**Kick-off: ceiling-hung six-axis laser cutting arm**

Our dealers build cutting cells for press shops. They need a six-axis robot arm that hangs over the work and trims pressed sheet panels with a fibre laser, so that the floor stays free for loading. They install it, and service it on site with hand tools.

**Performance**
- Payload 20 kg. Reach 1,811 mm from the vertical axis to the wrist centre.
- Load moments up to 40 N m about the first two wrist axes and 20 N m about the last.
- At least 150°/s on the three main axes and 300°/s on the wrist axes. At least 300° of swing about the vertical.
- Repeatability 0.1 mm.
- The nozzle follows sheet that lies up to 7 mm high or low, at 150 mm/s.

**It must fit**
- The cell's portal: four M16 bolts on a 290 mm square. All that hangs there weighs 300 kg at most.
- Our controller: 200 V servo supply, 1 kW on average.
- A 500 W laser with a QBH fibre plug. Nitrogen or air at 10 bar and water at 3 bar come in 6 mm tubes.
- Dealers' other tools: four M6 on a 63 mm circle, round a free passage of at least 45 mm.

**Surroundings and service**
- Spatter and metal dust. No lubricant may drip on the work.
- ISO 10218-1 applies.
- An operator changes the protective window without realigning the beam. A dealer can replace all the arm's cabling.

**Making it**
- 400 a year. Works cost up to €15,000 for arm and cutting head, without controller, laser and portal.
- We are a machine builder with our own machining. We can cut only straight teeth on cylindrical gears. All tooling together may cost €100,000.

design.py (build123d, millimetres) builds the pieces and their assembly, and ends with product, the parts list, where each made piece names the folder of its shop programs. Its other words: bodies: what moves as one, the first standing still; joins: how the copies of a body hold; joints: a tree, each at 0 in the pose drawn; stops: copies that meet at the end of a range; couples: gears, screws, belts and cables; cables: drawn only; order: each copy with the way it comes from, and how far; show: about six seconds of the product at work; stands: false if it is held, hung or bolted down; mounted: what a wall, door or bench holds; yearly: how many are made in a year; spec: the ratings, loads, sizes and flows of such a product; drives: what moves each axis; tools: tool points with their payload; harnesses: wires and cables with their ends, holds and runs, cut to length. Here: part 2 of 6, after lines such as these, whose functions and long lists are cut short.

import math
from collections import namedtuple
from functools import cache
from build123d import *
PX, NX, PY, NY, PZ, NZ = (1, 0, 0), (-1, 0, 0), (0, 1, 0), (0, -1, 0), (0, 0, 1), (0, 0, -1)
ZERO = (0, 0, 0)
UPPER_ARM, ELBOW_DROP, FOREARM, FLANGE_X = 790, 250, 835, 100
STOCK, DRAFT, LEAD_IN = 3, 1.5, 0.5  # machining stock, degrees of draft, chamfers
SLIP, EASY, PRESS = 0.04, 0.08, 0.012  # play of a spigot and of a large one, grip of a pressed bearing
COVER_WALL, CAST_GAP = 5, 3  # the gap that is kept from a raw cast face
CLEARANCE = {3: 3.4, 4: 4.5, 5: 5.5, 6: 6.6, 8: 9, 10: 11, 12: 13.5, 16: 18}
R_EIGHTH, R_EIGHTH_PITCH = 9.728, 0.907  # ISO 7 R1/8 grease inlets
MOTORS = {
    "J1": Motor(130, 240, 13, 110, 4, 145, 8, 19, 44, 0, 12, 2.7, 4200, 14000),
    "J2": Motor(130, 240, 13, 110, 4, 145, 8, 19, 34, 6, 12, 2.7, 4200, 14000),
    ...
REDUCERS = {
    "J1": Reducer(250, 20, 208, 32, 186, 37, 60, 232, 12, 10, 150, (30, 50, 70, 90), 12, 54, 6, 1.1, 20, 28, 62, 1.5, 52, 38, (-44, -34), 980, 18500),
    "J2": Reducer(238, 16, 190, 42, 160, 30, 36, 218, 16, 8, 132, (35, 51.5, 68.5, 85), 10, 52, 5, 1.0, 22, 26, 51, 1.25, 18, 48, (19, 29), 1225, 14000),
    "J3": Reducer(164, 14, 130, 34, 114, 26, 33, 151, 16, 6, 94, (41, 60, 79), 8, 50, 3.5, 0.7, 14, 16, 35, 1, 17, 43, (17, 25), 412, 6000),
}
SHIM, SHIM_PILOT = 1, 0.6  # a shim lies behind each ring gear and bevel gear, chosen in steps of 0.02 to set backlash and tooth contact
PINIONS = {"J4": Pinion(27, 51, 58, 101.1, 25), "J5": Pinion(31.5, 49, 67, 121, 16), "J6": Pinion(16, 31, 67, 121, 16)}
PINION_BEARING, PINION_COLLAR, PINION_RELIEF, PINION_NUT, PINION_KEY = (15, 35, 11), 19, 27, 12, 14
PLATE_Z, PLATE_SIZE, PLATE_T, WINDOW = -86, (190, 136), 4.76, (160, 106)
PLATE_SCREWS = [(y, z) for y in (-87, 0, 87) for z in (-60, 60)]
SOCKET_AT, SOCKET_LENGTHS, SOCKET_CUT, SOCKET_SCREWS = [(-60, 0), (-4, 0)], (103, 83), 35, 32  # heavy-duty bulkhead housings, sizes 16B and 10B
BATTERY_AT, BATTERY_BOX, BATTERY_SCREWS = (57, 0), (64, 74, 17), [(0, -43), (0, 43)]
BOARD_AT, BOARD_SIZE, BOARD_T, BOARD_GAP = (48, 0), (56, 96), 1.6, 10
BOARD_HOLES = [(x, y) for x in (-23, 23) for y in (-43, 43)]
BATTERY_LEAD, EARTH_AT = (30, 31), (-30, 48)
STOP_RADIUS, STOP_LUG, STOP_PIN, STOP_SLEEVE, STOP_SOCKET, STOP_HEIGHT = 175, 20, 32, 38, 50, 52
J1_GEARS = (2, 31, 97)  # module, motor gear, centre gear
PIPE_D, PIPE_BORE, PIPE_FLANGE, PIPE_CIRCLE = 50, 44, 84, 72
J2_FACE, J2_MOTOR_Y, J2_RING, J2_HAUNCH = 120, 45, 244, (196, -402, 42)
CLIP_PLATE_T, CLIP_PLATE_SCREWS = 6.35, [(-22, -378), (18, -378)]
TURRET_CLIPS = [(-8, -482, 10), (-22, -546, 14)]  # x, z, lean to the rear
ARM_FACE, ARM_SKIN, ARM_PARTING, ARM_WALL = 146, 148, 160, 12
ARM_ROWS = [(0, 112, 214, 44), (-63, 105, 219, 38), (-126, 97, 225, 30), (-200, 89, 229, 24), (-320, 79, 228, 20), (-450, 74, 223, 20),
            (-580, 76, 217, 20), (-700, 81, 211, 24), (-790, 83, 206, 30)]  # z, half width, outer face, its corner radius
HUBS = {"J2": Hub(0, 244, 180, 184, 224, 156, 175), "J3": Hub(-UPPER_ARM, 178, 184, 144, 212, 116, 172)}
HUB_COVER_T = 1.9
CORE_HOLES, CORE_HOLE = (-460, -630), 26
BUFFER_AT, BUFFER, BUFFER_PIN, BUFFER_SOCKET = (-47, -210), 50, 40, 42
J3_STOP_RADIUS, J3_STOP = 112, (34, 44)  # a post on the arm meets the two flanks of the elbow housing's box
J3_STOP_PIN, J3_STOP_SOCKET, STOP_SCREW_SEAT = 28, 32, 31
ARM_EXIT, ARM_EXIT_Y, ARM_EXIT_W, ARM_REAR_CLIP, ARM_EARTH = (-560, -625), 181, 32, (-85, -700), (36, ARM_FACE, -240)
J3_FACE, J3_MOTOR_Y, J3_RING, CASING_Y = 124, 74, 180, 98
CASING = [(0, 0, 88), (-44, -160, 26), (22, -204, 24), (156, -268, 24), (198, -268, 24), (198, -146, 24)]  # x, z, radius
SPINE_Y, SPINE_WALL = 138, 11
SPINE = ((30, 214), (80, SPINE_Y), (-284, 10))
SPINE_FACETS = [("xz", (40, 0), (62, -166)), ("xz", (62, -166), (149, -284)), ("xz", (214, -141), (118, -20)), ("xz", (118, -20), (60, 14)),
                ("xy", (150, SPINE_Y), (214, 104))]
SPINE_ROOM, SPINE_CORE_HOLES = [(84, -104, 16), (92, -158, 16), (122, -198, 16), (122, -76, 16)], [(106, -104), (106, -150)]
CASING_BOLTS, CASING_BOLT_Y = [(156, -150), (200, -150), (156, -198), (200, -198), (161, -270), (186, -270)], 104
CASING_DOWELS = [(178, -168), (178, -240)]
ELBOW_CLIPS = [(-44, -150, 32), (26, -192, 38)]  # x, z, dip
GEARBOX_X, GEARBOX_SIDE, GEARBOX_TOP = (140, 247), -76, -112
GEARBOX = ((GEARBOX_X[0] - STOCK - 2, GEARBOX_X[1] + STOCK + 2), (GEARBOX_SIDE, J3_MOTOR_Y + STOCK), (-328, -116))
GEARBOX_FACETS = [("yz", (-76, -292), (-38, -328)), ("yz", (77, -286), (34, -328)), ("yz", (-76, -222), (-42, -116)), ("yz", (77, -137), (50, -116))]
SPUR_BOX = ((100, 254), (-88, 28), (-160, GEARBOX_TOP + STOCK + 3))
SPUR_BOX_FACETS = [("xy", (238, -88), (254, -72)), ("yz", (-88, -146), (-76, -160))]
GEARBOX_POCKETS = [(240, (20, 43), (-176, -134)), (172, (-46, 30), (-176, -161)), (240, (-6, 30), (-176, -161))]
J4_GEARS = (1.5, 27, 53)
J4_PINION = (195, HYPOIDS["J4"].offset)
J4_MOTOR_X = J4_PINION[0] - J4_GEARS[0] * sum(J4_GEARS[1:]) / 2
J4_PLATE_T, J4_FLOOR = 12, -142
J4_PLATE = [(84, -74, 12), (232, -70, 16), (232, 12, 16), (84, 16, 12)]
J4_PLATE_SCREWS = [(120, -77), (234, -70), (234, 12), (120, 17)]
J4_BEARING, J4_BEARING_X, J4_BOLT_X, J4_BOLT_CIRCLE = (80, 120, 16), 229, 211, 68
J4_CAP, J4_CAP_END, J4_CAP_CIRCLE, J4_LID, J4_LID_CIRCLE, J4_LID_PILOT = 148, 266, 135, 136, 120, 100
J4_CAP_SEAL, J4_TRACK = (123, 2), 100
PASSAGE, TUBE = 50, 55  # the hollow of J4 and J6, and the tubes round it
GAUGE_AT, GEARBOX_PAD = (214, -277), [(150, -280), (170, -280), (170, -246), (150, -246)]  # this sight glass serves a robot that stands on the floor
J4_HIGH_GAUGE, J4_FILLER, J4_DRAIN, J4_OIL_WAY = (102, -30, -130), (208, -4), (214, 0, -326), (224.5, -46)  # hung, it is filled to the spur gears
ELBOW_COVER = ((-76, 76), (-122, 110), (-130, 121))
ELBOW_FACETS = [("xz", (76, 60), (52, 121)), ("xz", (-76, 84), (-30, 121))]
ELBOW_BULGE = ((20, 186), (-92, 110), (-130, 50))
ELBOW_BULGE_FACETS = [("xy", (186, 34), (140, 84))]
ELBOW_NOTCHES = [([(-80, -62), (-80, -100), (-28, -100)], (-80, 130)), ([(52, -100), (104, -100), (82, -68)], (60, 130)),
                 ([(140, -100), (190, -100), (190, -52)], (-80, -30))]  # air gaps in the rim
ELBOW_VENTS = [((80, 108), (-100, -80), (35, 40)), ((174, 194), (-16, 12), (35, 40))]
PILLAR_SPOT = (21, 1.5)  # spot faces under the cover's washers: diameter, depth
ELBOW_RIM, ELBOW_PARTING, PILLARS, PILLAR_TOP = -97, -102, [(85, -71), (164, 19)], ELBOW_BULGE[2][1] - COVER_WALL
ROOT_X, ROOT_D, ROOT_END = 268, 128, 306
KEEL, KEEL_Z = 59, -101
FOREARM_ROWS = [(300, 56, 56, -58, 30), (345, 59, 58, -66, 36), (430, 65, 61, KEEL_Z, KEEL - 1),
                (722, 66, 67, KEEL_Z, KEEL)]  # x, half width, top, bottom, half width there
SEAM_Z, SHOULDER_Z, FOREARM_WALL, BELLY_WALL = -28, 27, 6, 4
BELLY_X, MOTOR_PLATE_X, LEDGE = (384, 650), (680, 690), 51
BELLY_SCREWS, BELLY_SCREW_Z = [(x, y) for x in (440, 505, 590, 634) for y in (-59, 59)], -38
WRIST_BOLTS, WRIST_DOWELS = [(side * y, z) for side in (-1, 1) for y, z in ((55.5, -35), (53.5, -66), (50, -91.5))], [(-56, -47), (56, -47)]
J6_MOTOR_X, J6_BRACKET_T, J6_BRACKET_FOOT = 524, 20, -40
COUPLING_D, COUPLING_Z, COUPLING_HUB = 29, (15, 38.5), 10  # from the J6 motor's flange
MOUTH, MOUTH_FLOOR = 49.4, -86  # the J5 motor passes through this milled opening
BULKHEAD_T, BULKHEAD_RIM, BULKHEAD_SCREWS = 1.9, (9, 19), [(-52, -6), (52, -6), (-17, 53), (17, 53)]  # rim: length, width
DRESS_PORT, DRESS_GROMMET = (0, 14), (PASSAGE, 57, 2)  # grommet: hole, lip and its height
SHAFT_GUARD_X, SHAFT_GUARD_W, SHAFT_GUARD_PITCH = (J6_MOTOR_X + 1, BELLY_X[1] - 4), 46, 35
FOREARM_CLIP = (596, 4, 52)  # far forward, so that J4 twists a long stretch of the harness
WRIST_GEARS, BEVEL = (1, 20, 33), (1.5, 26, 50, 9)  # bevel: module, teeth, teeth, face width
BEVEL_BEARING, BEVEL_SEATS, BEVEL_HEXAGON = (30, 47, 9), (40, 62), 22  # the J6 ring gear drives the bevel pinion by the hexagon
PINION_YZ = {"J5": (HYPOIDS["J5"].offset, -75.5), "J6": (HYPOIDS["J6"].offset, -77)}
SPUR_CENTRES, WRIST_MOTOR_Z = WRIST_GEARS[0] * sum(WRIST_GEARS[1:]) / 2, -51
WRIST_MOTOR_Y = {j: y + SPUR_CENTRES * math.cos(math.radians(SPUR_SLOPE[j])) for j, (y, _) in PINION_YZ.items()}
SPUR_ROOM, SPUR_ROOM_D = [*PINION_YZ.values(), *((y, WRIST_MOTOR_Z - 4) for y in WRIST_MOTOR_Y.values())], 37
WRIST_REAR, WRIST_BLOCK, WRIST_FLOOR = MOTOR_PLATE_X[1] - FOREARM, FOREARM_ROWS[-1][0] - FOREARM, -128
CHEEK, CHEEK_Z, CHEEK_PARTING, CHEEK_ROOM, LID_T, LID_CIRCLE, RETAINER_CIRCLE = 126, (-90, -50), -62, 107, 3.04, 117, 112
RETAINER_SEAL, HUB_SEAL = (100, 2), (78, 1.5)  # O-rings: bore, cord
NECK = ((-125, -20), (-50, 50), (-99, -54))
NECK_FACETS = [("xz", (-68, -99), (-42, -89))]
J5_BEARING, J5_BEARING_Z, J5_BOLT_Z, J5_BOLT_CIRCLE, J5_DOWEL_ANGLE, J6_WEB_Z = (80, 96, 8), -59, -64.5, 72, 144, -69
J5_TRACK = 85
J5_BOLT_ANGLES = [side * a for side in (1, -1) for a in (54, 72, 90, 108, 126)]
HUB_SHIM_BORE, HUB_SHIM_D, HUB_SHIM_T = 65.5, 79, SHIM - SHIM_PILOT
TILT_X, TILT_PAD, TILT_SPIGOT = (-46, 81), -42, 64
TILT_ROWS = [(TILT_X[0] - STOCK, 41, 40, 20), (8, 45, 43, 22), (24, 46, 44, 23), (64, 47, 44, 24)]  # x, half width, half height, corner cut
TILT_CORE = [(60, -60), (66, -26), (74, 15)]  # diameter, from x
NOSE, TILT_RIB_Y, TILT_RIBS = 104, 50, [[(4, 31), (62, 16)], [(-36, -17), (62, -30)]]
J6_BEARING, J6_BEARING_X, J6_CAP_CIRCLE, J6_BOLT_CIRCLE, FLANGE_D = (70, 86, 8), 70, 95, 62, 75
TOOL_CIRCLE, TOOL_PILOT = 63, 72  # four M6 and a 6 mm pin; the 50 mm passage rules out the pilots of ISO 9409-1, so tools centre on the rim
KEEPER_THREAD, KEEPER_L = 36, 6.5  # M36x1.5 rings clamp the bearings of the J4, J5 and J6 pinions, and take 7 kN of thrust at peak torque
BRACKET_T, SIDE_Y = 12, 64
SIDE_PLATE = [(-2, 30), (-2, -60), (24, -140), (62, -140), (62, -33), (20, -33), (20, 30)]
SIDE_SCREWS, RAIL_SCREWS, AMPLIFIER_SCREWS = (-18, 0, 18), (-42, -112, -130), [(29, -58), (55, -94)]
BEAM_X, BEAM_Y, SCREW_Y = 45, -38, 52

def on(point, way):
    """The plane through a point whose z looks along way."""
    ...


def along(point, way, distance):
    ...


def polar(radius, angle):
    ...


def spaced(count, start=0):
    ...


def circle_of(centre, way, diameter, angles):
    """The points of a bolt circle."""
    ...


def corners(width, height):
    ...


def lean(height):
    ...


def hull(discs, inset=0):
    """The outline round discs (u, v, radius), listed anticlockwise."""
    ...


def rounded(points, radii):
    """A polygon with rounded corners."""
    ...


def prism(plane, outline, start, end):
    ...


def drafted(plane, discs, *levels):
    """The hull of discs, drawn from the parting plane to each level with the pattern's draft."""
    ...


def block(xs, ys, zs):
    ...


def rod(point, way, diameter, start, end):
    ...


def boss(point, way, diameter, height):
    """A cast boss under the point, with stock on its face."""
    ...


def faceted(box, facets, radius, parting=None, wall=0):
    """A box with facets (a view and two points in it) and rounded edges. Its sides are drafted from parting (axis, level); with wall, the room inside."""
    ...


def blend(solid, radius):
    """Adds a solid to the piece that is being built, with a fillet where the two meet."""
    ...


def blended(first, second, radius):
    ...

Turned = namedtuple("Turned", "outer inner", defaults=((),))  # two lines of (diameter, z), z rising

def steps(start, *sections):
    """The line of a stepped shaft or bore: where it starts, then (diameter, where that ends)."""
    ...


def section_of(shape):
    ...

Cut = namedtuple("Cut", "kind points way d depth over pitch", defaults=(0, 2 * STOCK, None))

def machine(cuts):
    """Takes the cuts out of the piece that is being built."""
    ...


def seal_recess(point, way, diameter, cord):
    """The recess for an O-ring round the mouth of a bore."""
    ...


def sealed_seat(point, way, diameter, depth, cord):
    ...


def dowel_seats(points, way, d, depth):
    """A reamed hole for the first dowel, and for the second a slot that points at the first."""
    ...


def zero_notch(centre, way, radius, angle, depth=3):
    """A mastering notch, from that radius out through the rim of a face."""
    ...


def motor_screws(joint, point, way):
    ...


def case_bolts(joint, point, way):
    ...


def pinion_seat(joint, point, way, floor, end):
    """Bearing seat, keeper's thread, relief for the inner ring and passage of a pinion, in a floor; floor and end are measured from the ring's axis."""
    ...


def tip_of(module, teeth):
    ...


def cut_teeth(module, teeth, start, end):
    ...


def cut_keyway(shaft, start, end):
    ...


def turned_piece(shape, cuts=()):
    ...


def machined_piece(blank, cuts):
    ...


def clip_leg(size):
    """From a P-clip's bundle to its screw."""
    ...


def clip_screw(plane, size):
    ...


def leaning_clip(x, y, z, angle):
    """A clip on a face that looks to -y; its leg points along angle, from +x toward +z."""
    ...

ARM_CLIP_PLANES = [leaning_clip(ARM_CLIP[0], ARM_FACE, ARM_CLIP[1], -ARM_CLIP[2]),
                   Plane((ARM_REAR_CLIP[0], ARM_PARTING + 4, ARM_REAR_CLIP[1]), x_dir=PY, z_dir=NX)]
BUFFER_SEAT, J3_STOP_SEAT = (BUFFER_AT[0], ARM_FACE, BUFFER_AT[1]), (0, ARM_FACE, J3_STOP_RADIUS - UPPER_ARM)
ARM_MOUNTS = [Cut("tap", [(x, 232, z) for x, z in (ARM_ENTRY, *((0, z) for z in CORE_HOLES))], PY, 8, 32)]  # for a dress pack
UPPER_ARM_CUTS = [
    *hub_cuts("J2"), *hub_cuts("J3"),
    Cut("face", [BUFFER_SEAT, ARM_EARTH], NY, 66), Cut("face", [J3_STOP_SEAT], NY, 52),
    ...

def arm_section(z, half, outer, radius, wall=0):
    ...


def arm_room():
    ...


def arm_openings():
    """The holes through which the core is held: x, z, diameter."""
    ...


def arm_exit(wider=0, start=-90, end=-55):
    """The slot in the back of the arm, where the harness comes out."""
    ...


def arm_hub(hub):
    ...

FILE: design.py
@cache
def arm_outside():
    with BuildPart() as arm:
        loft([Face(arm_section(*row)) for row in ARM_ROWS])
        for hub in HUBS.values():
            blend(arm_hub(hub), 4)
            add(drafted(Plane.XZ.offset(-hub.top - STOCK), [(0, hub.z, hub.well / 2)], hub.top - hub.floor), mode=Mode.SUBTRACT)
        add([boss(BUFFER_SEAT, NY, BUFFER + 6, 8), boss(J3_STOP_SEAT, NY, J3_STOP[0] + 3, 8), boss(ARM_EARTH, NY, 20, 8)])
        add(drafted(ARM_CLIP_PLANES[0].offset(-6), [(0, 0, 12), (clip_leg("arm"), 0, 12)], 6 + STOCK))
        add(drafted(ARM_CLIP_PLANES[1].offset(-12), [(0, 0, 10), (clip_leg("arm"), 0, 10)], 12))
    return arm.part


@cache
def upper_arm_casting():
    with BuildPart() as arm:
        add(arm_outside())
        add([rod((x, ARM_SKIN, z), PY, d, -1, ARM_WALL + 3) for x, z, d in arm_openings()], mode=Mode.SUBTRACT)
        add(arm_exit(), mode=Mode.SUBTRACT)
        add(arm_room(), mode=Mode.SUBTRACT)
    return arm.part


def make_upper_arm():
    return machined_piece(upper_arm_casting(), ARM_MOUNTS + UPPER_ARM_CUTS)


# ================================================================ elbow
J3_AT, J3_MOTOR_AT = (0, J3_FACE, 0), (0, J3_MOTOR_Y, 0)
ELBOW_CLIP_PLANES = [leaning_clip(x, J3_MOTOR_Y, z, 90 - dip) for x, z, dip in ELBOW_CLIPS]
J3_INLET, SPINE_PLUGS = (0, J3_MOTOR_Y + 10, 86), [(x, J3_MOTOR_Y, z) for x, z in SPINE_CORE_HOLES]
ELBOW_HOUSING_CUTS = [
    Cut("face", [(x, J3_MOTOR_Y, z) for x, z in ((-60, 60), (60, 60), (200, -110), (200, -270), (130, -270), (-60, -205))], NY, 90),
    seal_recess(J3_MOTOR_AT, NY, 110, 2.5), Cut("seat", [along(J3_AT, NY, 36)], PY, 110, 13), Cut("tap", motor_screws("J3", J3_MOTOR_AT, NY), NY, 8, 15),
    Cut("drill", [(x, J3_MOTOR_Y, z) for x, z in CASING_BOLTS], NY, CLEARANCE[10], 31), Cut("ream", [(x, J3_MOTOR_Y, z) for x, z in CASING_DOWELS], NY, 8, 11),
    Cut("seat", SPINE_PLUGS, NY, CORE_HOLE, SPINE_WALL + 2),
    Cut("tap", [clip_screw(p, size) for p, size in zip(ELBOW_CLIP_PLANES, ("arm", "wrist"))], NY, 6, 12),
    Cut("face", [J3_AT], PY, J3_RING + 4, over=SPINE_Y - J3_FACE + 1), *sealed_seat(J3_AT, PY, REDUCERS["J3"].pilot, 36, 2.5),
    Cut("tap", case_bolts("J3", J3_AT, PY), PY, 6, 14), Cut("flat", [(x, CASING_BOLT_Y, z) for x, z in CASING_BOLTS], PY, 18, over=SPINE_Y - CASING_BOLT_Y + 1),
    Cut("flat", [J3_INLET], PZ, 16, over=10), Cut("tap", [J3_INLET], PZ, R_EIGHTH, 11, pitch=R_EIGHTH_PITCH), Cut("drill", [J3_INLET], PZ, 5, 33),
    zero_notch(J3_AT, PY, J3_RING / 2 - 6, 180),
]


def spine_core(prints=0):
    """The room in the box, and the two holes through which its core is held."""
    room = prism(Plane.XZ, hull(SPINE_ROOM), SPINE_WALL - SPINE_Y, -J3_MOTOR_Y - SPINE_WALL)
    holes = [drafted(Plane.XZ.offset(STOCK - J3_MOTOR_Y), [(x, z, CORE_HOLE / 2 - 2)], -SPINE_WALL - 9, prints) for x, z in SPINE_CORE_HOLES]
    return room.fillet(6, room.edges().filter_by(Plane.XZ)) + holes


@cache
def elbow_housing_outside():
    parting = Plane.XZ.offset(STOCK - J3_MOTOR_Y)
    with BuildPart() as housing:
        add(drafted(parting, CASING, J3_MOTOR_Y - STOCK - CASING_Y))
        fillet(housing.edges().group_by(Axis.Y)[-1], 6)
        blend(drafted(parting, [(0, 0, J3_RING / 2)], J3_MOTOR_Y - J3_FACE - 2 * STOCK), 6)
        add(faceted(SPINE, SPINE_FACETS, 6, ("y", J3_MOTOR_Y)) - drafted(Plane.XZ.offset(-ARM_FACE), [(0, 0, J3_RING / 2 - 1)], ARM_FACE - J3_FACE - STOCK))
        top = Plane.XZ.offset(-J3_FACE - STOCK)
        add([drafted(top, [(0, 0, REDUCERS["J3"].pilot / 2 - STOCK)], 36), drafted(top, [(0, 0, 55 - STOCK)], 60)], mode=Mode.SUBTRACT)
    return housing.part


def elbow_housing_casting():
    with BuildPart() as housing:
        add(elbow_housing_outside())
        add(spine_core(), mode=Mode.SUBTRACT)
    return housing.part


def make_elbow_housing():
    return machined_piece(elbow_housing_casting(), ELBOW_HOUSING_CUTS)


J4_FRONT, J4_REAR = (GEARBOX_X[1], 0, -ELBOW_DROP), (GEARBOX_X[0], 0, -ELBOW_DROP)
J4_PINION_AT, J4_MOTOR_AT = (*J4_PINION, J4_FLOOR), (J4_MOTOR_X, J4_PINION[1], GEARBOX_TOP + J4_PLATE_T)
J4_GAUGE = (GAUGE_AT[0], GEARBOX_SIDE + 2, GAUGE_AT[1])
GEARBOX_CORE = 94
GEARBOX_CUTS = [
    Cut("face", [(194 + x, J3_MOTOR_Y, -215 + z) for x, z in corners(70, 160)], PY, 90),
    Cut("tap", [(x, J3_MOTOR_Y, z) for x, z in CASING_BOLTS], PY, 10, 22.5), *dowel_seats([(x, J3_MOTOR_Y, z) for x, z in CASING_DOWELS], PY, 8, 10),
    Cut("face", [J4_FRONT], PX, J4_CAP + 24), Cut("seat", [J4_FRONT], PX, J4_BEARING[1], GEARBOX_X[1] - J4_BEARING_X),
    Cut("groove", [J4_FRONT], PX, J4_CAP_SEAL), Cut("bore", [J4_FRONT], PX, 113, 47),
    Cut("tap", circle_of(J4_FRONT, PX, J4_CAP_CIRCLE, spaced(8, 22.5)), PX, 5, 14),
    Cut("face", [J4_REAR], NX, J4_LID + 20), *sealed_seat(J4_REAR, NX, J4_LID_PILOT, 7, 2),
    Cut("tap", circle_of(J4_REAR, NX, J4_LID_CIRCLE, spaced(6)), NX, 5, 11),
    Cut("face", [(177 + x, -30 + y, GEARBOX_TOP) for x, y in corners(110, 70)], PZ, 90, over=9),
    Cut("bore", [(*J4_PINION, GEARBOX_TOP)], PZ, 88, GEARBOX_TOP - J4_FLOOR), Cut("bore", [(*J4_MOTOR_AT[:2], GEARBOX_TOP)], PZ, 50, GEARBOX_TOP - J4_FLOOR),
    *pinion_seat("J4", J4_PINION_AT, PZ, ELBOW_DROP + J4_FLOOR, 22), Cut("bore", [(*J4_MOTOR_AT[:2], J4_FLOOR)], PZ, 20, 4),
    Cut("tap", [(x, y, GEARBOX_TOP) for x, y in J4_PLATE_SCREWS], PZ, 6, 16),
    Cut("flat", [J4_GAUGE], NY, 26), Cut("tap", [J4_GAUGE], NY, 16, 11, pitch=1.5), Cut("drill", [J4_GAUGE], NY, 6, 42),
    Cut("flat", [J4_HIGH_GAUGE], NX, 18), Cut("tap", [J4_HIGH_GAUGE], NX, 10, 10, pitch=1), Cut("drill", [(*J4_OIL_WAY, J4_FLOOR)], PZ, 7, 76),
    Cut("flat", [J4_DRAIN], NZ, 17), Cut("tap", [J4_DRAIN], NZ, 8, 13), Cut("drill", [J4_DRAIN], NZ, 6.8, 22),
]


def gearbox_room():
    """What the core leaves open: the spindle's bore, the spur gears' room, and three pockets that lighten the casting from the rear."""
    return [rod(J4_REAR, PX, GEARBOX_CORE, -20, 130), rod(J4_FRONT, PX, 107, -44, 20), rod(J4_PINION_AT, PZ, 20, -70, 10),
            prism(Plane.XY, hull([(*J4_PINION, 41), (*J4_MOTOR_AT[:2], 4)]), J4_FLOOR + STOCK, GEARBOX_TOP + 20),
            *(prism(Plane.YZ, rounded([(y0, z0), (y1, z0), (y1, z1), (y0, z1)], 6), GEARBOX_X[0] - 10, x) for x, (y0, y1), (z0, z1) in GEARBOX_POCKETS)]


@cache
def gearbox_casting():
    with BuildPart() as gearbox:
        add(faceted(GEARBOX, GEARBOX_FACETS, 7, ("y", 0)))
        blend(faceted(SPUR_BOX, SPUR_BOX_FACETS, 6, ("y", 0)), 5)
        add(drafted(Plane.XZ.offset(-GEARBOX_SIDE - 5), [(x, z, 5) for x, z in GEARBOX_PAD], 8))
        add(gearbox_room(), mode=Mode.SUBTRACT)
    return gearbox.part


def make_j4_gearbox():
    return machined_piece(gearbox_casting(), GEARBOX_CUTS)


PILLAR_HEADS = [(x, y, PILLAR_TOP + COVER_WALL - PILLAR_SPOT[1]) for x, y in PILLARS]
ELBOW_COVER_CUTS = [Cut("flat", PILLAR_HEADS, PZ, PILLAR_SPOT[0]), Cut("drill", PILLAR_HEADS, PZ, 9.5, COVER_WALL + 1)]


def elbow_cover_body(wall=0):
    hood, bulge = (faceted(box, facets, r - wall, ("z", ELBOW_PARTING),
                           wall) for box, facets, r in ((ELBOW_COVER, ELBOW_FACETS, 20), (ELBOW_BULGE, ELBOW_BULGE_FACETS, 9)))
    return hood + bulge if wall else blended(hood, bulge, 5)


@cache
def elbow_cover_casting():
    """Open below and toward the elbow housing: it drops on over the J3 and J4 motors."""
    with BuildPart() as cover:
        add(elbow_cover_body())
        add(elbow_cover_body(COVER_WALL), mode=Mode.SUBTRACT)
        split(bisect_by=Plane.XY.offset(ELBOW_RIM))
        add([prism(Plane.XZ, Wire.make_polygon(notch), *span) for notch, span in ELBOW_NOTCHES], mode=Mode.SUBTRACT)
        add([block(*vent) for vent in ELBOW_VENTS], mode=Mode.SUBTRACT)
        split(bisect_by=Plane((0, J3_MOTOR_Y - 2.5, ELBOW_RIM), z_dir=(0, -1, -lean(1))))
    return cover.part


def make_elbow_cover():
    return machined_piece(elbow_cover_casting(), ELBOW_COVER_CUTS)


# ================================================================ forearm
def forearm_outline(half, top, bottom, keel, wall=0):
    """The forearm's eight-sided section, widest at the seam."""
    side = [(keel - 0.8 * wall, bottom + wall), (half - wall, SEAM_Z),
            (half - 1.5 - wall, SHOULDER_Z - 0.4 * wall), (half - 1.5 - top + SHOULDER_Z - 0.4 * wall, top - wall)]
    return rounded(side + [(-y, z) for y, z in side[::-1]], max(9 - wall, 4))


def forearm_body(wall=0):
    return Solid.make_loft([Plane.YZ.offset(x) * forearm_outline(*row, wall) for x, *row in FOREARM_ROWS], ruled=True)


def belly_outline(top):
    """The section under the seam at the wrist joint."""
    _, half, _, bottom, keel = FOREARM_ROWS[-1]
    return rounded([(-keel, bottom), (keel, bottom), (half - 0.2, top), (0.2 - half, top)], [9, 9, 3, 3])


ROOT_AT = (ROOT_X, 0, 0)
FOREARM_CLIP_PLANE = Plane(FOREARM_CLIP, x_dir=PY, z_dir=NZ)
BRACKET_SCREWS, BRACKET_DOWELS = ([(J6_MOTOR_X + x, y, SEAM_Z) for y in (-55.4, 55.4)] for x in (14, 5))
HOOD_CORNERS = [(50.4, SEAM_Z - 9), (48.9, 20.8), (19.5, 50.4)]  # of the seat that is milled for the bulkhead, inside the hood
FOREARM_CUTS = [
    Cut("face", [(x, y, SEAM_Z) for x in (BELLY_X[0] + 9, BELLY_X[1] - 9) for y in (-72, 72)], NZ, 18, over=SEAM_Z - KEEL_Z + 2),
    Cut("tap", [(x, y, SEAM_Z) for x, y in BELLY_SCREWS] + BRACKET_SCREWS, NZ, 4, 9), *dowel_seats(BRACKET_DOWELS, NZ, 3, 7),
    Cut("flat", [along(FOREARM_CLIP, PY, 8)], NZ, 40), Cut("tap", [clip_screw(FOREARM_CLIP_PLANE, "wrist")], NZ, 6, 8),
    Cut("face", [ROOT_AT], NX, ROOT_D + 12), *sealed_seat(ROOT_AT, NX, TUBE, 5, 1.5), Cut("groove", [ROOT_AT], NX, (85, 2)),
    zero_notch(ROOT_AT, NX, ROOT_D / 2 - 4, 0),
    Cut("tap", circle_of(ROOT_AT, NX, J4_BOLT_CIRCLE, spaced(12, 15)), NX, 6, 16), Cut("ream", circle_of(ROOT_AT, NX, J4_BOLT_CIRCLE, [0]), NX, 6, 7),
    Cut("face", [(MOTOR_PLATE_X[0], y, z) for y in (-70, 70) for z in (SEAM_Z - 9, KEEL_Z + 2)], PX, 18, over=46),
    Cut("face", [(MOTOR_PLATE_X[0], side * y, z) for side in (-1, 1) for y, z in HOOD_CORNERS], PX, 18),
    Cut("face", [(MOTOR_PLATE_X[0], side * (MOUTH - 8.5), z) for side in (-1, 1) for z in (MOUTH_FLOOR + 8.5, SEAM_Z + 8)], PX, 17, 31),
    Cut("drill", [(MOTOR_PLATE_X[0], y, z) for y, z in WRIST_BOLTS], PX, CLEARANCE[5], 31),
    *dowel_seats([(MOTOR_PLATE_X[0], y, z) for y, z in WRIST_DOWELS], PX, 4, 7), Cut("tap", [(MOTOR_PLATE_X[0], y, z) for y, z in BULKHEAD_SCREWS], PX, 4, 10.5),
]


@cache
def forearm_room():
    """The cable channel and the room of the wrist motors, as the core leaves them."""
    mouth = [(STOCK - MOUTH, MOUTH_FLOOR + STOCK), (MOUTH - STOCK, MOUTH_FLOOR + STOCK), (MOUTH - STOCK, 0), (STOCK - MOUTH, 0)]
    rim = (MOTOR_PLATE_X[0] - BULKHEAD_RIM[0], MOTOR_PLATE_X[0] + STOCK)
    with BuildPart() as room:
        add(forearm_body(FOREARM_WALL))
        add(block((BELLY_X[0] - BELLY_WALL, MOTOR_PLATE_X[0] + STOCK), (-80, 80), (-110, SEAM_Z + 14)), mode=Mode.SUBTRACT)  # ledges and the belly's end wall
        add(block(rim, (-80, 80), (SEAM_Z, 80)) - prism(Plane.YZ, forearm_outline(*FOREARM_ROWS[-1][1:], BULKHEAD_RIM[1]), *rim), mode=Mode.SUBTRACT)
        add(block((BELLY_X[0] - BELLY_WALL, BELLY_X[1]), (-LEDGE, LEDGE), (SEAM_Z - 12, 0)))
        add(prism(Plane.YZ, rounded(mouth, 3), BELLY_X[1] - 10, MOTOR_PLATE_X[1]))
        add(block((BELLY_X[0] + STOCK, BELLY_X[1] - STOCK), (-80, 80), (-110, SEAM_Z - STOCK)))
        add(block((MOTOR_PLATE_X[0] + STOCK, FOREARM), (-80, 80), (-110, SEAM_Z - STOCK)))
        add(rod(ROOT_AT, PX, PASSAGE, -10, 50))
        add(boss(along(FOREARM_CLIP, PY, 8), NZ, 36, 12), mode=Mode.SUBTRACT)
    return room.part


@cache
def forearm_casting():
    with BuildPart() as forearm:
        add(rod(ROOT_AT, PX, ROOT_D, -STOCK, ROOT_END - ROOT_X))
        fillet(forearm.edges().filter_by(GeomType.CIRCLE).sort_by(Axis.X)[-1], 3)
        add(forearm_body())
        add(forearm_room(), mode=Mode.SUBTRACT)
    return forearm.part


def make_forearm():
    return machined_piece(forearm_casting(), FOREARM_CUTS)


BELLY_HEADS = [(x, y, BELLY_SCREW_Z) for x, y in BELLY_SCREWS]
MOTOR_COVER_CUTS = [Cut("face", [(x, y, SEAM_Z) for x in BELLY_X for y in (-40, 40)], PZ, 90),
                    Cut("drill", [(x, y, SEAM_Z) for x, y in BELLY_SCREWS], PZ, 4.5, 12),
                    *(Cut("face", [(J6_MOTOR_X + x, y, SEAM_Z) for x in (1, J6_BRACKET_T - 1)], PZ, 10.4, 18.5) for _, y, _ in BRACKET_SCREWS),
                    Cut("bore", [(BELLY_X[1], y, z) for y, z in WRIST_BOLTS], PX, 12, 7)]  # these reliefs clear bracket and bolt heads, however the core has lain


@cache
def motor_cover_casting():
    ends = [Plane((x, 0, SEAM_Z), z_dir=(way, 0, lean(1))) for x, way in ((BELLY_X[0] + 0.8, 1), (BELLY_X[1] - 0.8, -1))]
    niches = lambda r, top: [drafted(Plane.XY.offset(KEEL_Z - 2), [(x, y, r), (x, 1.3 * y, r)], top + 2 - KEEL_Z) for x, y in BELLY_SCREWS]
    with BuildPart() as cover:
        add(forearm_body())
        split(bisect_by=Plane.XY.offset(SEAM_Z - 1), keep=Keep.BOTTOM)
        add([forearm_body(BELLY_WALL) - niches(9.2, SEAM_Z + 8), *niches(5.8, BELLY_SCREW_Z)], mode=Mode.SUBTRACT)
        extrude(cover.faces().filter_by(Plane.XY).group_by(Axis.Z)[-1], STOCK, dir=PZ)
        for end in ends:
            split(bisect_by=end)
    return cover.part


def make_motor_cover():
    return machined_piece(motor_cover_casting(), MOTOR_COVER_CUTS)


# ================================================================ wrist
CHEEK_TOP, CHEEK_UNDER = (0, 0, CHEEK_Z[1]), (0, 0, CHEEK_Z[0])
WRIST_PINION_AT = {j: (WRIST_FLOOR, *place) for j, place in PINION_YZ.items()}
# J5 and J6 share one bath. With the J5 axis plumb it is filled to the glass in the tilting body, 36 mm over the bevel gears' mesh.
WRIST_GAUGE, WRIST_DRAIN = (-12, -41, 6), (0, 1.5 - CHEEK / 2, -69)
WRIST_FILL, WRIST_VENT = (-12, 41, 16), (-135, 22, SEAM_Z - 1.5)  # the vent is opened only for draining, so that air stays over the spur gears

WRIST_HOUSING_CUTS = [
    Cut("face", [CHEEK_TOP], PZ, CHEEK + 8), Cut("seat", [CHEEK_TOP], PZ, J5_BEARING[1], CHEEK_Z[1] - J5_BEARING_Z),
    Cut("groove", [CHEEK_TOP], PZ, RETAINER_SEAL), Cut("bore", [CHEEK_TOP], PZ, 91, 16),
    Cut("tap", circle_of(CHEEK_TOP, PZ, RETAINER_CIRCLE, spaced(8, 22.5)), PZ, 4, 8.5),
    Cut("face", [CHEEK_UNDER], NZ, CHEEK + 1, over=10),
    Cut("bore", [CHEEK_UNDER], NZ, CHEEK_ROOM, CHEEK_PARTING - CHEEK_Z[0]), seal_recess(CHEEK_UNDER, NZ, CHEEK_ROOM, 1.5),
    Cut("tap", circle_of(CHEEK_UNDER, NZ, LID_CIRCLE, spaced(6)), NZ, 3, 7),
    Cut("face", [(WRIST_REAR, y, -62) for y in (-45, 45)], NX, 100),
    Cut("face", [(WRIST_REAR, y, z) for y, z in SPUR_ROOM], NX, SPUR_ROOM_D, WRIST_FLOOR - WRIST_REAR),
    *(cut for j, p in WRIST_PINION_AT.items() for cut in pinion_seat(j, p, NX, -WRIST_FLOOR, 31)),
    Cut("flat", [(WRIST_FLOOR, y, WRIST_MOTOR_Z) for y in WRIST_MOTOR_Y.values()], NX, 9, 4),
    Cut("tap", [(WRIST_REAR, y, z) for y, z in WRIST_BOLTS], NX, 5, 12),
    *dowel_seats([(WRIST_REAR, y, z) for y, z in WRIST_DOWELS], NX, 4, 7),
    Cut("flat", [WRIST_VENT], PZ, 17), Cut("tap", [WRIST_VENT], PZ, 8, 12), Cut("flat", [WRIST_DRAIN], NY, 14), Cut("tap", [WRIST_DRAIN], NY, 6, 10),
]


@cache
def wrist_housing_casting():
    parting = Plane.XY.offset(CHEEK_PARTING)
    with BuildPart() as housing:
        add(prism(Plane.YZ, belly_outline(SEAM_Z - 1), WRIST_REAR - STOCK, WRIST_BLOCK))
        fillet(housing.edges().group_by(Axis.X)[-1], 2.5)
        blend(faceted(NECK, NECK_FACETS, 8, ("z", CHEEK_PARTING)), 5)
        add(drafted(parting, [(0, 0, CHEEK / 2)], CHEEK_Z[0] - STOCK - CHEEK_PARTING, CHEEK_Z[1] + STOCK - CHEEK_PARTING))
        add([Solid.make_cone(41, 42.5, 35, on(parting.origin, way)) for way in (PZ, NZ)], mode=Mode.SUBTRACT)
    return housing.part


def make_wrist_housing():
    return machined_piece(wrist_housing_casting(), WRIST_HOUSING_CUTS)


TILT_FRONT, TILT_REAR, TILT_UNDER = (TILT_X[1], 0, 0), (TILT_X[0], 0, 0), (0, 0, TILT_PAD)
TILTING_BODY_CUTS = [
    Cut("face", [(x, y, TILT_PAD) for x in (-40, CHEEK / 2 + CAST_GAP - 27) for y in (-31, 31)], NZ, 54, over=12),  # these two cuts keep the nose off cheek and neck
    Cut("face", [(TILT_X[1] - 7, y, NECK[2][1] + CAST_GAP) for y in (-12, 12)], NZ, 24), Cut("seat", [TILT_UNDER], NZ, TILT_SPIGOT, 15),
    Cut("tap", circle_of(TILT_UNDER, NZ, J5_BOLT_CIRCLE, J5_BOLT_ANGLES), NZ, 4, 9),
    Cut("ream", circle_of(TILT_UNDER, PZ, J5_BOLT_CIRCLE, [J5_DOWEL_ANGLE]), NZ, 4, 9),
    Cut("face", [TILT_FRONT], PX, NOSE + 12), *sealed_seat(TILT_FRONT, PX, J6_BEARING[1], TILT_X[1] - J6_BEARING_X, 1.5), Cut("bore", [TILT_FRONT], PX, 80, 69),
    Cut("tap", circle_of(TILT_FRONT, PX, J6_CAP_CIRCLE, spaced(8, 22.5)), PX, 3, 7),
    Cut("face", [TILT_REAR], NX, 130), Cut("seat", [TILT_REAR], NX, 68, 8.5), zero_notch(TILT_REAR, NX, 38.5, 90, 2),
    Cut("flat", [WRIST_GAUGE], NY, 18), Cut("tap", [WRIST_GAUGE], NY, 10, 12.5, pitch=1), Cut("flat", [WRIST_FILL], PY, 14), Cut("tap", [WRIST_FILL], PY, 6, 15),
]


def tilt_section(x, half, high, cut):
    side = [(half - cut, -high), (half, cut - high), (half, high - cut), (half - cut, high)]
    crown = high + lean(half - cut)
    return Plane.YZ.offset(x) * rounded([*side, (0, crown), *((-y, z) for y, z in side[::-1]), (0, -crown)], [8, 8, 8, 8, 100] * 2)


@cache
def tilting_body_casting():
    with BuildPart() as body:
        loft([Face(tilt_section(*row)) for row in TILT_ROWS], ruled=True)
        for rib in TILT_RIBS:
            blend(drafted(Plane.XZ, [(x, z, 5.5) for x, z in rib], -TILT_RIB_Y, TILT_RIB_Y), 2)
        nose = rod(TILT_FRONT, PX, NOSE, TILT_ROWS[-1][0] - TILT_X[1], STOCK)
        add([nose.fillet(2, nose.edges().sort_by(Axis.X)[:1]), rod(TILT_UNDER, PZ, 85, -STOCK, 24)])
        add([*(rod(ZERO, PX, d, x, 100) for d, x in TILT_CORE), rod(ZERO, NZ, TILT_SPIGOT - 2 * STOCK - 1, 0, 60)], mode=Mode.SUBTRACT)
    return body.part


def make_tilting_body():
    return machined_piece(tilting_body_casting(), TILTING_BODY_CUTS)


# ================================================================ turned pieces and gears of the joints
def bolt_circle(kind, z, diameter, angles, d, depth=0, way=PZ):
    return Cut(kind, circle_of((0, 0, z), PZ, diameter, angles), way, d, depth, over=0.1 if depth else 20)


def tube(outer, inner, length):
    return Turned(steps(0, (outer, length)), steps(0, (inner, length)))


def shoulder(joint):
    """Where a motor's shaft steps down to its keyed end."""
    return 10.5 if MOTORS[joint].size == 60 else MOTORS[joint].boss + 1


PIPE_SPIGOT = REDUCERS["J1"].bore - SLIP
# Every lip seal runs on a track that is induction hardened and plunge ground, and reaches it over a cone.
CABLE_PIPE = Turned([(PIPE_D - 1.6, -105), *steps(-102, (PIPE_D, -73.15), (47, -71), (PIPE_D, -33), (55, -31), (PIPE_SPIGOT, 28.65),
                                                  (PIPE_SPIGOT - 3.1, 31.35), (PIPE_SPIGOT, 37), (PIPE_FLANGE, 43))], steps(-105, (PIPE_BORE, 43)))
CABLE_PIPE_CUTS = [bolt_circle("drill", 43, PIPE_CIRCLE, spaced(6, 30), CLEARANCE[5], 7)]
STOPPER = Turned(steps(-STOP_SOCKET, (STOP_PIN - SLIP, STOP_HEIGHT)), steps(-STOP_SOCKET, (12.5, STOP_HEIGHT)))
J2_STOPPER, J3_STOPPER = (Turned(steps(-depth, (d - SLIP, length)), steps(-depth, (12.5, STOP_SCREW_SEAT), (19, length)))
                          for d, depth, length in ((BUFFER_PIN, BUFFER_SOCKET, BUFFER), (J3_STOP_PIN, J3_STOP_SOCKET, J3_STOP[1])))
J4_SPINDLE = Turned([(TUBE - 2, -103), *steps(-100, (TUBE, -SHIM_PILOT), (J4_BEARING[0], 16), (92, 19), (J4_TRACK, 35)), (J4_TRACK - 3, 39),
                     *steps(39, (TUBE - SLIP, 43))], steps(-103, (PASSAGE, 43)))
J4_SPINDLE_CUTS = [bolt_circle("drill", 39, J4_BOLT_CIRCLE, spaced(12, 15), CLEARANCE[6], 40), bolt_circle("ream", 39, J4_BOLT_CIRCLE, [0], 6, 6)]
J4_BEARING_CAP = Turned([*steps(-2, (J4_BEARING[1] - EASY, 0.1), (J4_CAP, 13)), (ROOT_D + 2, J4_CAP_END - GEARBOX_X[1])],
                        steps(-2, (108, 6), (120, J4_CAP_END - GEARBOX_X[1])))
J4_BEARING_CAP_CUTS = [bolt_circle("flat", 9, J4_CAP_CIRCLE, spaced(8, 22.5), 9.5), bolt_circle("drill", 9, J4_CAP_CIRCLE, spaced(8, 22.5), CLEARANCE[5], 10),
                       zero_notch((0, 0, J4_CAP_END - GEARBOX_X[1]), PZ, ROOT_D / 2 + 1, 0)]
J4_REAR_LID = Turned(steps(-6, (J4_LID_PILOT - EASY, 0), (J4_LID, 7), (84, 12)), steps(-6, (60, 3), (72, 12)))
J4_REAR_LID_CUTS = [bolt_circle("drill", 7, J4_LID_CIRCLE, spaced(6), CLEARANCE[5], 8)]
PINION_GAPS = [PINIONS[j].rear - PINIONS[j].front - 2 * PINION_BEARING[2] for j in ("J4", "J5")]  # between a pinion's two bearings
J4_SPACER, WRIST_SPACER = (tube(18.5, 15.2, gap) for gap in PINION_GAPS)
J4_SLEEVE, WRIST_SLEEVE = (tube(34.9, 28, gap) for gap in PINION_GAPS)
WRIST_KEEPER = tube(KEEPER_THREAD, 25, KEEPER_L)
WRIST_KEEPER_CUTS = [bolt_circle("drill", KEEPER_L, 30, spaced(2), 2.5, 3)]  # for a pin spanner
BEVEL_SPACER = tube(35, 30.2, BEVEL_SEATS[1] - BEVEL_SEATS[0] - 2 * BEVEL_BEARING[2])  # between the inner rings; faced to suit, it sets their preload
J5_HUB = Turned([*steps(-13, (TILT_SPIGOT - SLIP, -9 - SHIM_PILOT), (J5_BEARING[0], -1), (J5_TRACK, 6.2)), (J5_TRACK - 1.6, 8),
                 *steps(8, (TILT_SPIGOT - SLIP, 10))],
                steps(-13, (BEVEL_BEARING[1] - PRESS, -3), (42, 1), (BEVEL_BEARING[1] - PRESS, 10)))
J5_HUB_CUTS = [bolt_circle("drill", 8, J5_BOLT_CIRCLE, J5_BOLT_ANGLES, CLEARANCE[4], 18), Cut("groove", [(0, 0, 8)], PZ, HUB_SEAL),
               bolt_circle("ream", 8, J5_BOLT_CIRCLE, [J5_DOWEL_ANGLE], 4, 18)]
J5_RETAINER = Turned(steps(-1, (J5_BEARING[1] - EASY, 0.1), (CHEEK - 2, 5), (100, 7)), steps(-1, (91, 3), (95, 7)))
J5_RETAINER_CUTS = [bolt_circle("drill", 5, RETAINER_CIRCLE, spaced(8, 22.5), CLEARANCE[4], 6), bolt_circle("sink", 5, RETAINER_CIRCLE, spaced(8, 22.5), 9),
                    zero_notch((0, 0, 5), PZ, RETAINER_CIRCLE / 2, 180, 1.5)]
J6_CAP = Turned(steps(-3, (J6_BEARING[1] - EASY, 0.1), (NOSE, 6.5)), steps(-3, (81, 2), (85, 6.5)))
J6_CAP_CUTS = [bolt_circle("drill", 6.5, J6_CAP_CIRCLE, spaced(8, 22.5), CLEARANCE[3], 7), zero_notch((0, 0, 6.5), PZ, J6_CAP_CIRCLE / 2, 90, 2)]
FLANGE_REAR = TILT_X[0] - FLANGE_X
TOOL_FLANGE = Turned([(TUBE - 2, FLANGE_REAR), *steps(FLANGE_REAR + 3, (TUBE, -30 - SHIM_PILOT), (J6_BEARING[0], -22), (FLANGE_D, -12)),
                      *steps(-7.5, (TOOL_PILOT, 0))], steps(FLANGE_REAR, (PASSAGE, 0)))  # the seal's lip passes the rim and its notch without touching
TOOL_FLANGE_CUTS = [bolt_circle("flat", -18, J6_BOLT_CIRCLE, [*spaced(8, 22.5), 180], 7.6),
                    bolt_circle("drill", -18, J6_BOLT_CIRCLE, spaced(8, 22.5), CLEARANCE[4], 13), bolt_circle("ream", -18, J6_BOLT_CIRCLE, [180], 4, 13),
                    bolt_circle("tap", 0, TOOL_CIRCLE, spaced(4, 45), 6, 12), bolt_circle("ream", 0, TOOL_CIRCLE, [0], 6, 7),
                    zero_notch(ZERO, PZ, TOOL_PILOT / 2 - 1, 90, 7)]
J6_SHAFT_END = MOTOR_PLATE_X[0] - J6_MOTOR_X + MOTORS["J6"].reach
J6_SHAFT_KEY = (J6_SHAFT_END - 13, J6_SHAFT_END - 1)
J6_SHAFT_D, J6_SHAFT_START = 10, COUPLING_Z[1] - COUPLING_HUB
J6_SHAFT = Turned([(J6_SHAFT_D - 1.5, J6_SHAFT_START - 2), *steps(J6_SHAFT_START, (J6_SHAFT_D, J6_SHAFT_END - 14.5), (9 - 0.01, J6_SHAFT_END))])
J6_SHAFT_CUTS = [Cut("face", [(4.5, 0, J6_SHAFT_KEY[0] + 1.5), (4.5, 0, J6_SHAFT_KEY[1] - 1.5)], PX, 3, 1.8, 1),
                 Cut("tap", [(0, 0, J6_SHAFT_END)], PZ, 3, 8, 1)]


def make_cable_pipe():
    return turned_piece(CABLE_PIPE, CABLE_PIPE_CUTS)


def make_j1_stopper():
    return turned_piece(STOPPER)


def make_j2_stopper():
    return turned_piece(J2_STOPPER)


def make_j3_stopper():
    return turned_piece(J3_STOPPER)


def make_j4_spindle():
    return turned_piece(J4_SPINDLE, J4_SPINDLE_CUTS)


def make_j4_bearing_cap():
    return turned_piece(J4_BEARING_CAP, J4_BEARING_CAP_CUTS)


def make_j4_rear_lid():
    return turned_piece(J4_REAR_LID, J4_REAR_LID_CUTS)


def make_j4_spacer():
    return turned_piece(J4_SPACER)


def make_wrist_spacer():
    return turned_piece(WRIST_SPACER)


def make_j4_sleeve():
    return turned_piece(J4_SLEEVE)


def make_wrist_sleeve():
    return turned_piece(WRIST_SLEEVE)


def make_wrist_keeper():
    return turned_piece(WRIST_KEEPER, WRIST_KEEPER_CUTS)


def make_bevel_spacer():
    return turned_piece(BEVEL_SPACER)


def make_j5_hub():
    return turned_piece(J5_HUB, J5_HUB_CUTS)


def make_j5_retainer():
    return turned_piece(J5_RETAINER, J5_RETAINER_CUTS)


def make_j6_cap():
    return turned_piece(J6_CAP, J6_CAP_CUTS)


def make_tool_flange():
    return turned_piece(TOOL_FLANGE, TOOL_FLANGE_CUTS)


def make_j6_drive_shaft():
    return turned_piece(J6_SHAFT, J6_SHAFT_CUTS)


Gear = namedtuple("Gear", "blank rims keyway")  # rims: (module, teeth, from, to); keyway: (shaft, from, to)


def hubbed_gear(module, teeth, bore, hub, start, rim, end):
    return Gear(Turned(steps(start, (hub, rim), (tip_of(module, teeth), end)), steps(start, (bore, end))), [(module, teeth, rim, end)], (bore, start, end))


def input_gear(joint, gap):
    """The long pinion that passes through a reducer; gap is from the motor's flange to the reducer's."""
    r, m = REDUCERS[joint], MOTORS[joint]
    rim, end, neck = gap + r.gear_z[0] - 1, gap + r.gear_z[1] + 1, round(r.module * (r.sun - 3.2))
    return Gear(Turned(steps(shoulder(joint), (30, 44), (neck, rim), (tip_of(r.module, r.sun), end)),
                       [*steps(shoulder(joint), (m.shaft, 32), (26, 36)), (m.shaft - 1, 36), *steps(39.4, (CLEARANCE[6], end))]),
                [(r.module, r.sun, rim, end)], (m.shaft, shoulder(joint), 33))


J1_SUN = (REDUCERS["J1"].module, REDUCERS["J1"].sun)
J1_HUB, SHRINK_FIT = (70, 90), 0.07  # the wheel is shrunk on and screwed, so that the hob can run out of the small gear
J1_WHEEL_CUTS = [Cut("tap", [(J1_HUB[1] / 2, 0, -52.5)], PX, 6, 12, 1)]
GEARS = {
    "J1 centre": Gear(Turned(steps(-59, (J1_HUB[0] + SHRINK_FIT, -46.5), (tip_of(*J1_SUN), -33)), steps(-59, (61, -40), (65 - PRESS, -33))),
                      [(*J1_SUN, -46.5, -33)], None),
    "J1 wheel": Gear(Turned(steps(-71, (tip_of(*J1_GEARS[::2]), -59.5), (J1_HUB[1], -46.5)), steps(-71, (65 - PRESS, -64), (61, -59.5), (J1_HUB[0], -46.5))),
                     [(*J1_GEARS[::2], -71, -59.5)], None),
    "J1 motor": Gear(Turned(steps(5, (36, 27), (tip_of(*J1_GEARS[:2]), 43), (33, 47), (30 + PRESS, 54), (28.6, 55.6), (30 + PRESS, 58)),
                            steps(5, (19, 45), (25.6, 58))), [(*J1_GEARS[:2], 27, 43)], (19, 5, 46)),
    "J2 input": input_gear("J2", J2_FACE - J2_MOTOR_Y),
    "J3 input": input_gear("J3", J3_FACE - J3_MOTOR_Y),
    "J4 motor": hubbed_gear(*J4_GEARS[:2], 14, 25, shoulder("J4"), 23, 37),
    "J4 wheel": hubbed_gear(*J4_GEARS[::2], PINION_BEARING[0], 23, 0, 13, PINIONS["J4"].seat),
    "Wrist motor": hubbed_gear(*WRIST_GEARS[:2], 9, 16, shoulder("J5"), 17, 25.5),
    "Wrist wheel": hubbed_gear(*WRIST_GEARS[::2], PINION_BEARING[0], 23, 0, 9, PINIONS["J5"].seat),
}


def spur_gear(gear):
    with BuildPart() as wheel:
        revolve(section_of(gear.blank), Axis.Z)
        for rim in gear.rims:
            cut_teeth(*rim)
        if gear.keyway:
            cut_keyway(*gear.keyway)
    return wheel.part


def make_j1_centre_gear():
    return spur_gear(GEARS["J1 centre"])


def make_j1_centre_wheel():
    return machined_piece(spur_gear(GEARS["J1 wheel"]), J1_WHEEL_CUTS)


def make_j1_motor_gear():
    return spur_gear(GEARS["J1 motor"])


def make_j2_input_gear():
    return spur_gear(GEARS["J2 input"])


def make_j3_input_gear():
    return spur_gear(GEARS["J3 input"])


def make_j4_motor_gear():
    return spur_gear(GEARS["J4 motor"])


def make_j4_spur_wheel():
    return spur_gear(GEARS["J4 wheel"])


def make_wrist_motor_gear():
    return spur_gear(GEARS["Wrist motor"])


def make_wrist_spur_wheel():
    return spur_gear(GEARS["Wrist wheel"])


# ================================================================ milled and laser-cut plates, each lying on z = 0
Plate = namedtuple("Plate", "outline t windows cuts", defaults=((), ()))


def disc(diameter, at=(0, 0)):
    return hull([(*at, diameter / 2)])


def at_height(points, z):
    return [(p[0], p[1], z) for p in points]


def plate_piece(plate):
    with BuildPart() as piece:
        with BuildSketch():
            add(Face(plate.outline))
            for window in plate.windows:
                add(Face(window), mode=Mode.SUBTRACT)
        extrude(amount=plate.t)
        machine(plate.cuts)
    return piece.part


SOCKET_HOLES = [(u + a, v + b) for (u, v), length in zip(SOCKET_AT, SOCKET_LENGTHS) for a, b in corners(SOCKET_SCREWS, length)]
BATTERY_HOLES = [(BATTERY_AT[0] + a, b) for a, b in BATTERY_SCREWS]
STANDOFF_HOLES = [(BOARD_AT[0] + a, b) for a, b in BOARD_HOLES]
CONNECTOR_PLATE = Plate(rounded(corners(*PLATE_SIZE), 8), PLATE_T,
                        [*(Pos(*at) * rounded(corners(SOCKET_CUT, length - 18), 3) for at, length in zip(SOCKET_AT, SOCKET_LENGTHS)),
                         disc(9, BATTERY_LEAD), *(disc(CLEARANCE[5] + 0.3, p) for p in PLATE_SCREWS)],
                        [Cut("tap", at_height([*SOCKET_HOLES, *BATTERY_HOLES, EARTH_AT], PLATE_T), PZ, 4, 6.5),
                         Cut("tap", at_height(STANDOFF_HOLES, PLATE_T), PZ, 3, 6.5)])
TURRET_CLIP_PLANES = [leaning_clip(x, J2_MOTOR_Y - CLIP_PLATE_T, z, 180 - back) for x, z, back in TURRET_CLIPS]
TURRET_CLIP_SCREWS = [clip_screw(p, size) for p, size in zip(TURRET_CLIP_PLANES, ("main", "arm"))]
CLIP_PLATE_Z = CLIP_PLATE_SCREWS[0][1]
CLIP_PLATE = Plate(hull([(20, 0, 12), (-34, 0, 12), (-43, -164, 13), (-18, -168, 13), (4, -106, 12)]),
                   CLIP_PLATE_T, [disc(7, (x, 0)) for x, _ in CLIP_PLATE_SCREWS],
                   [Cut("tap", [(x, z - CLIP_PLATE_Z, CLIP_PLATE_T) for x, _, z in TURRET_CLIP_SCREWS], PZ, 6, 8.5)])
HUB_COVERS = {j: Plate(disc(hub.well + 24), HUB_COVER_T, [disc(4.8, polar(hub.well / 2 + 6, a)) for a in spaced(6)]) for j, hub in HUBS.items()}
WRIST_LID = Plate(disc(CHEEK), LID_T, (),
                  [bolt_circle("drill", LID_T, LID_CIRCLE, spaced(6), CLEARANCE[3], 4), bolt_circle("sink", LID_T, LID_CIRCLE, spaced(6), 6.8)])
HUB_SHIM_HOLES = [polar(J5_BOLT_CIRCLE / 2, a) for a in (*J5_BOLT_ANGLES, J5_DOWEL_ANGLE)]
J5_HUB_SHIM = Plate(disc(HUB_SHIM_D), HUB_SHIM_T, [*(disc(CLEARANCE[4], p) for p in HUB_SHIM_HOLES), disc(HUB_SHIM_BORE)])
J4_PLATE_MOTOR = (*J4_MOTOR_AT[:2], J4_PLATE_T)  # the plate shifts on its screws, which sets the spur gears' backlash
J4_PLATE_GROOVE = Cut("groove", [(*J4_MOTOR_AT[:2], 0), *circle_of((*J4_PINION, 0), PZ, 42, spaced(8, -112.5)[:6])], NZ, (54, 2))
J4_MOTOR_PLATE = Plate(hull(J4_PLATE), J4_PLATE_T, (), [
    *sealed_seat(J4_PLATE_MOTOR, PZ, MOTORS["J4"].pilot, 4, 1.5), Cut("bore", [J4_PLATE_MOTOR], PZ, 47, J4_PLATE_T + 0.5), J4_PLATE_GROOVE,
    Cut("tap", motor_screws("J4", J4_PLATE_MOTOR, PZ), PZ, 5, 8), Cut("tap", at_height([*PILLARS, J4_FILLER], J4_PLATE_T), PZ, 8, J4_PLATE_T + 0.5),
    Cut("drill", at_height(J4_PLATE_SCREWS, J4_PLATE_T), PZ, CLEARANCE[6], J4_PLATE_T + 0.5)])
WRIST_PLATE_T = MOTOR_PLATE_X[1] - MOTOR_PLATE_X[0]
J5_ON_PLATE, J6_ON_PLATE = ((WRIST_MOTOR_Y[j], WRIST_MOTOR_Z, 0) for j in ("J5", "J6"))
WRIST_GROOVE = Cut("groove", at_height(SPUR_ROOM, WRIST_PLATE_T), PZ, (SPUR_ROOM_D + 2, 1.5))
WRIST_MOTOR_PLATE = Plate(rounded([(-KEEL, KEEL_Z), (KEEL, KEEL_Z), (65.8, SEAM_Z - 1), (48.5, SEAM_Z - 1), (47, WRIST_MOTOR_Z + 32),
                                   (-47, WRIST_MOTOR_Z + 32), (-48.5, SEAM_Z - 1), (-65.8, SEAM_Z - 1)], [9, 9, 3, 2.5, 4, 4, 2.5, 3]), WRIST_PLATE_T, (), [
    Cut("seat", at_height([J6_ON_PLATE], WRIST_PLATE_T), PZ, 19 - PRESS, 5), Cut("drill", at_height(WRIST_BOLTS, WRIST_PLATE_T), PZ, CLEARANCE[5], 10.5),
    Cut("ream", at_height(WRIST_DOWELS, WRIST_PLATE_T), PZ, 4, 10.5), Cut("seat", [J6_ON_PLATE], NZ, 16, 5.5),
    *sealed_seat(J5_ON_PLATE, NZ, MOTORS["J5"].pilot, 3.5, 1.5), Cut("bore", at_height([J5_ON_PLATE], WRIST_PLATE_T), PZ, 27, 7),
    WRIST_GROOVE, Cut("tap", motor_screws("J5", J5_ON_PLATE, NZ), NZ, 4, 7)])
J6_BRACKET_OUTLINE = [(-11, WRIST_MOTOR_Z - 31), (49.4, WRIST_MOTOR_Z - 31), (49.4, J6_BRACKET_FOOT), (59, J6_BRACKET_FOOT), (59, SEAM_Z), (48.5, SEAM_Z),
                      (48.5, WRIST_MOTOR_Z + 31), (-11, WRIST_MOTOR_Z + 31), (-20, SEAM_Z), (-59, SEAM_Z), (-59, J6_BRACKET_FOOT), (-40, J6_BRACKET_FOOT)]
SHAFT_GUARD_SCREWS = [(J6_MOTOR_X + J6_BRACKET_T / 2, WRIST_MOTOR_Y["J6"] + side * SHAFT_GUARD_PITCH / 2, WRIST_MOTOR_Z + 31) for side in (-1, 1)]
SHAFT_GUARD = Plate(Pos(sum(SHAFT_GUARD_X) / 2, WRIST_MOTOR_Y["J6"]) * rounded(corners(SHAFT_GUARD_X[1] - SHAFT_GUARD_X[0], SHAFT_GUARD_W), 6), BULKHEAD_T,
                    [disc(CLEARANCE[4], p[:2]) for p in SHAFT_GUARD_SCREWS])
BULKHEAD_SIDE = [(58.4, SEAM_Z - 0.7), (57.2, 24.3), (22.9, 58.7)]
BULKHEAD_FOOT = [(-48.8, SEAM_Z - 0.7), (-47.3, WRIST_MOTOR_Z + 32.3), (47.3, WRIST_MOTOR_Z + 32.3), (48.8, SEAM_Z - 0.7)]  # it follows the motor plate
BULKHEAD = Plate(rounded([*BULKHEAD_SIDE, *((-y, z) for y, z in BULKHEAD_SIDE[::-1]), *BULKHEAD_FOOT], [1, 9, 9, 9, 9, 1, 2.5, 4, 4, 2.5]), BULKHEAD_T,
                 [disc(PASSAGE, DRESS_PORT), *(disc(CLEARANCE[4], p) for p in BULKHEAD_SCREWS)])
J6_MOTOR_BRACKET = Plate(rounded(J6_BRACKET_OUTLINE, [6, 8, 2.5, 1, 1, 2.5, 3, 4, 7, 1, 1, 8]), J6_BRACKET_T, (), [
    Cut("seat", at_height([J6_ON_PLATE], J6_BRACKET_T), PZ, MOTORS["J6"].pilot, J6_BRACKET_T + 0.5), Cut("tap", motor_screws("J6", J6_ON_PLATE, NZ), NZ, 4, 12),
    Cut("tap", [(y, z, x - J6_MOTOR_X) for x, y, z in SHAFT_GUARD_SCREWS], PY, 4, 7),
    Cut("drill", [(y, SEAM_Z, x - J6_MOTOR_X) for x, y, _ in BRACKET_SCREWS], PY, CLEARANCE[4], 13),
    Cut("ream", [(y, SEAM_Z, x - J6_MOTOR_X) for x, y, _ in BRACKET_DOWELS], PY, 3, 6)])
SIDE_T, SIDE_SINK = 12, 5
SIDE_HOLES = [(BRACKET_T / 2, z) for z in SIDE_SCREWS] + [(BEAM_X, z) for z in RAIL_SCREWS]
HEAD_SIDE_PLATE = Plate(rounded(SIDE_PLATE, 4), SIDE_T, (), [
    Cut("drill", at_height(SIDE_HOLES, SIDE_T), PZ, CLEARANCE[5], SIDE_T + 0.5),
    Cut("flat", at_height(SIDE_HOLES, SIDE_SINK), NZ, 9.5), Cut("tap", at_height(AMPLIFIER_SCREWS, 0), NZ, 4, 8)])
BRACKET_LIP = 3  # it centres on the flange's rim
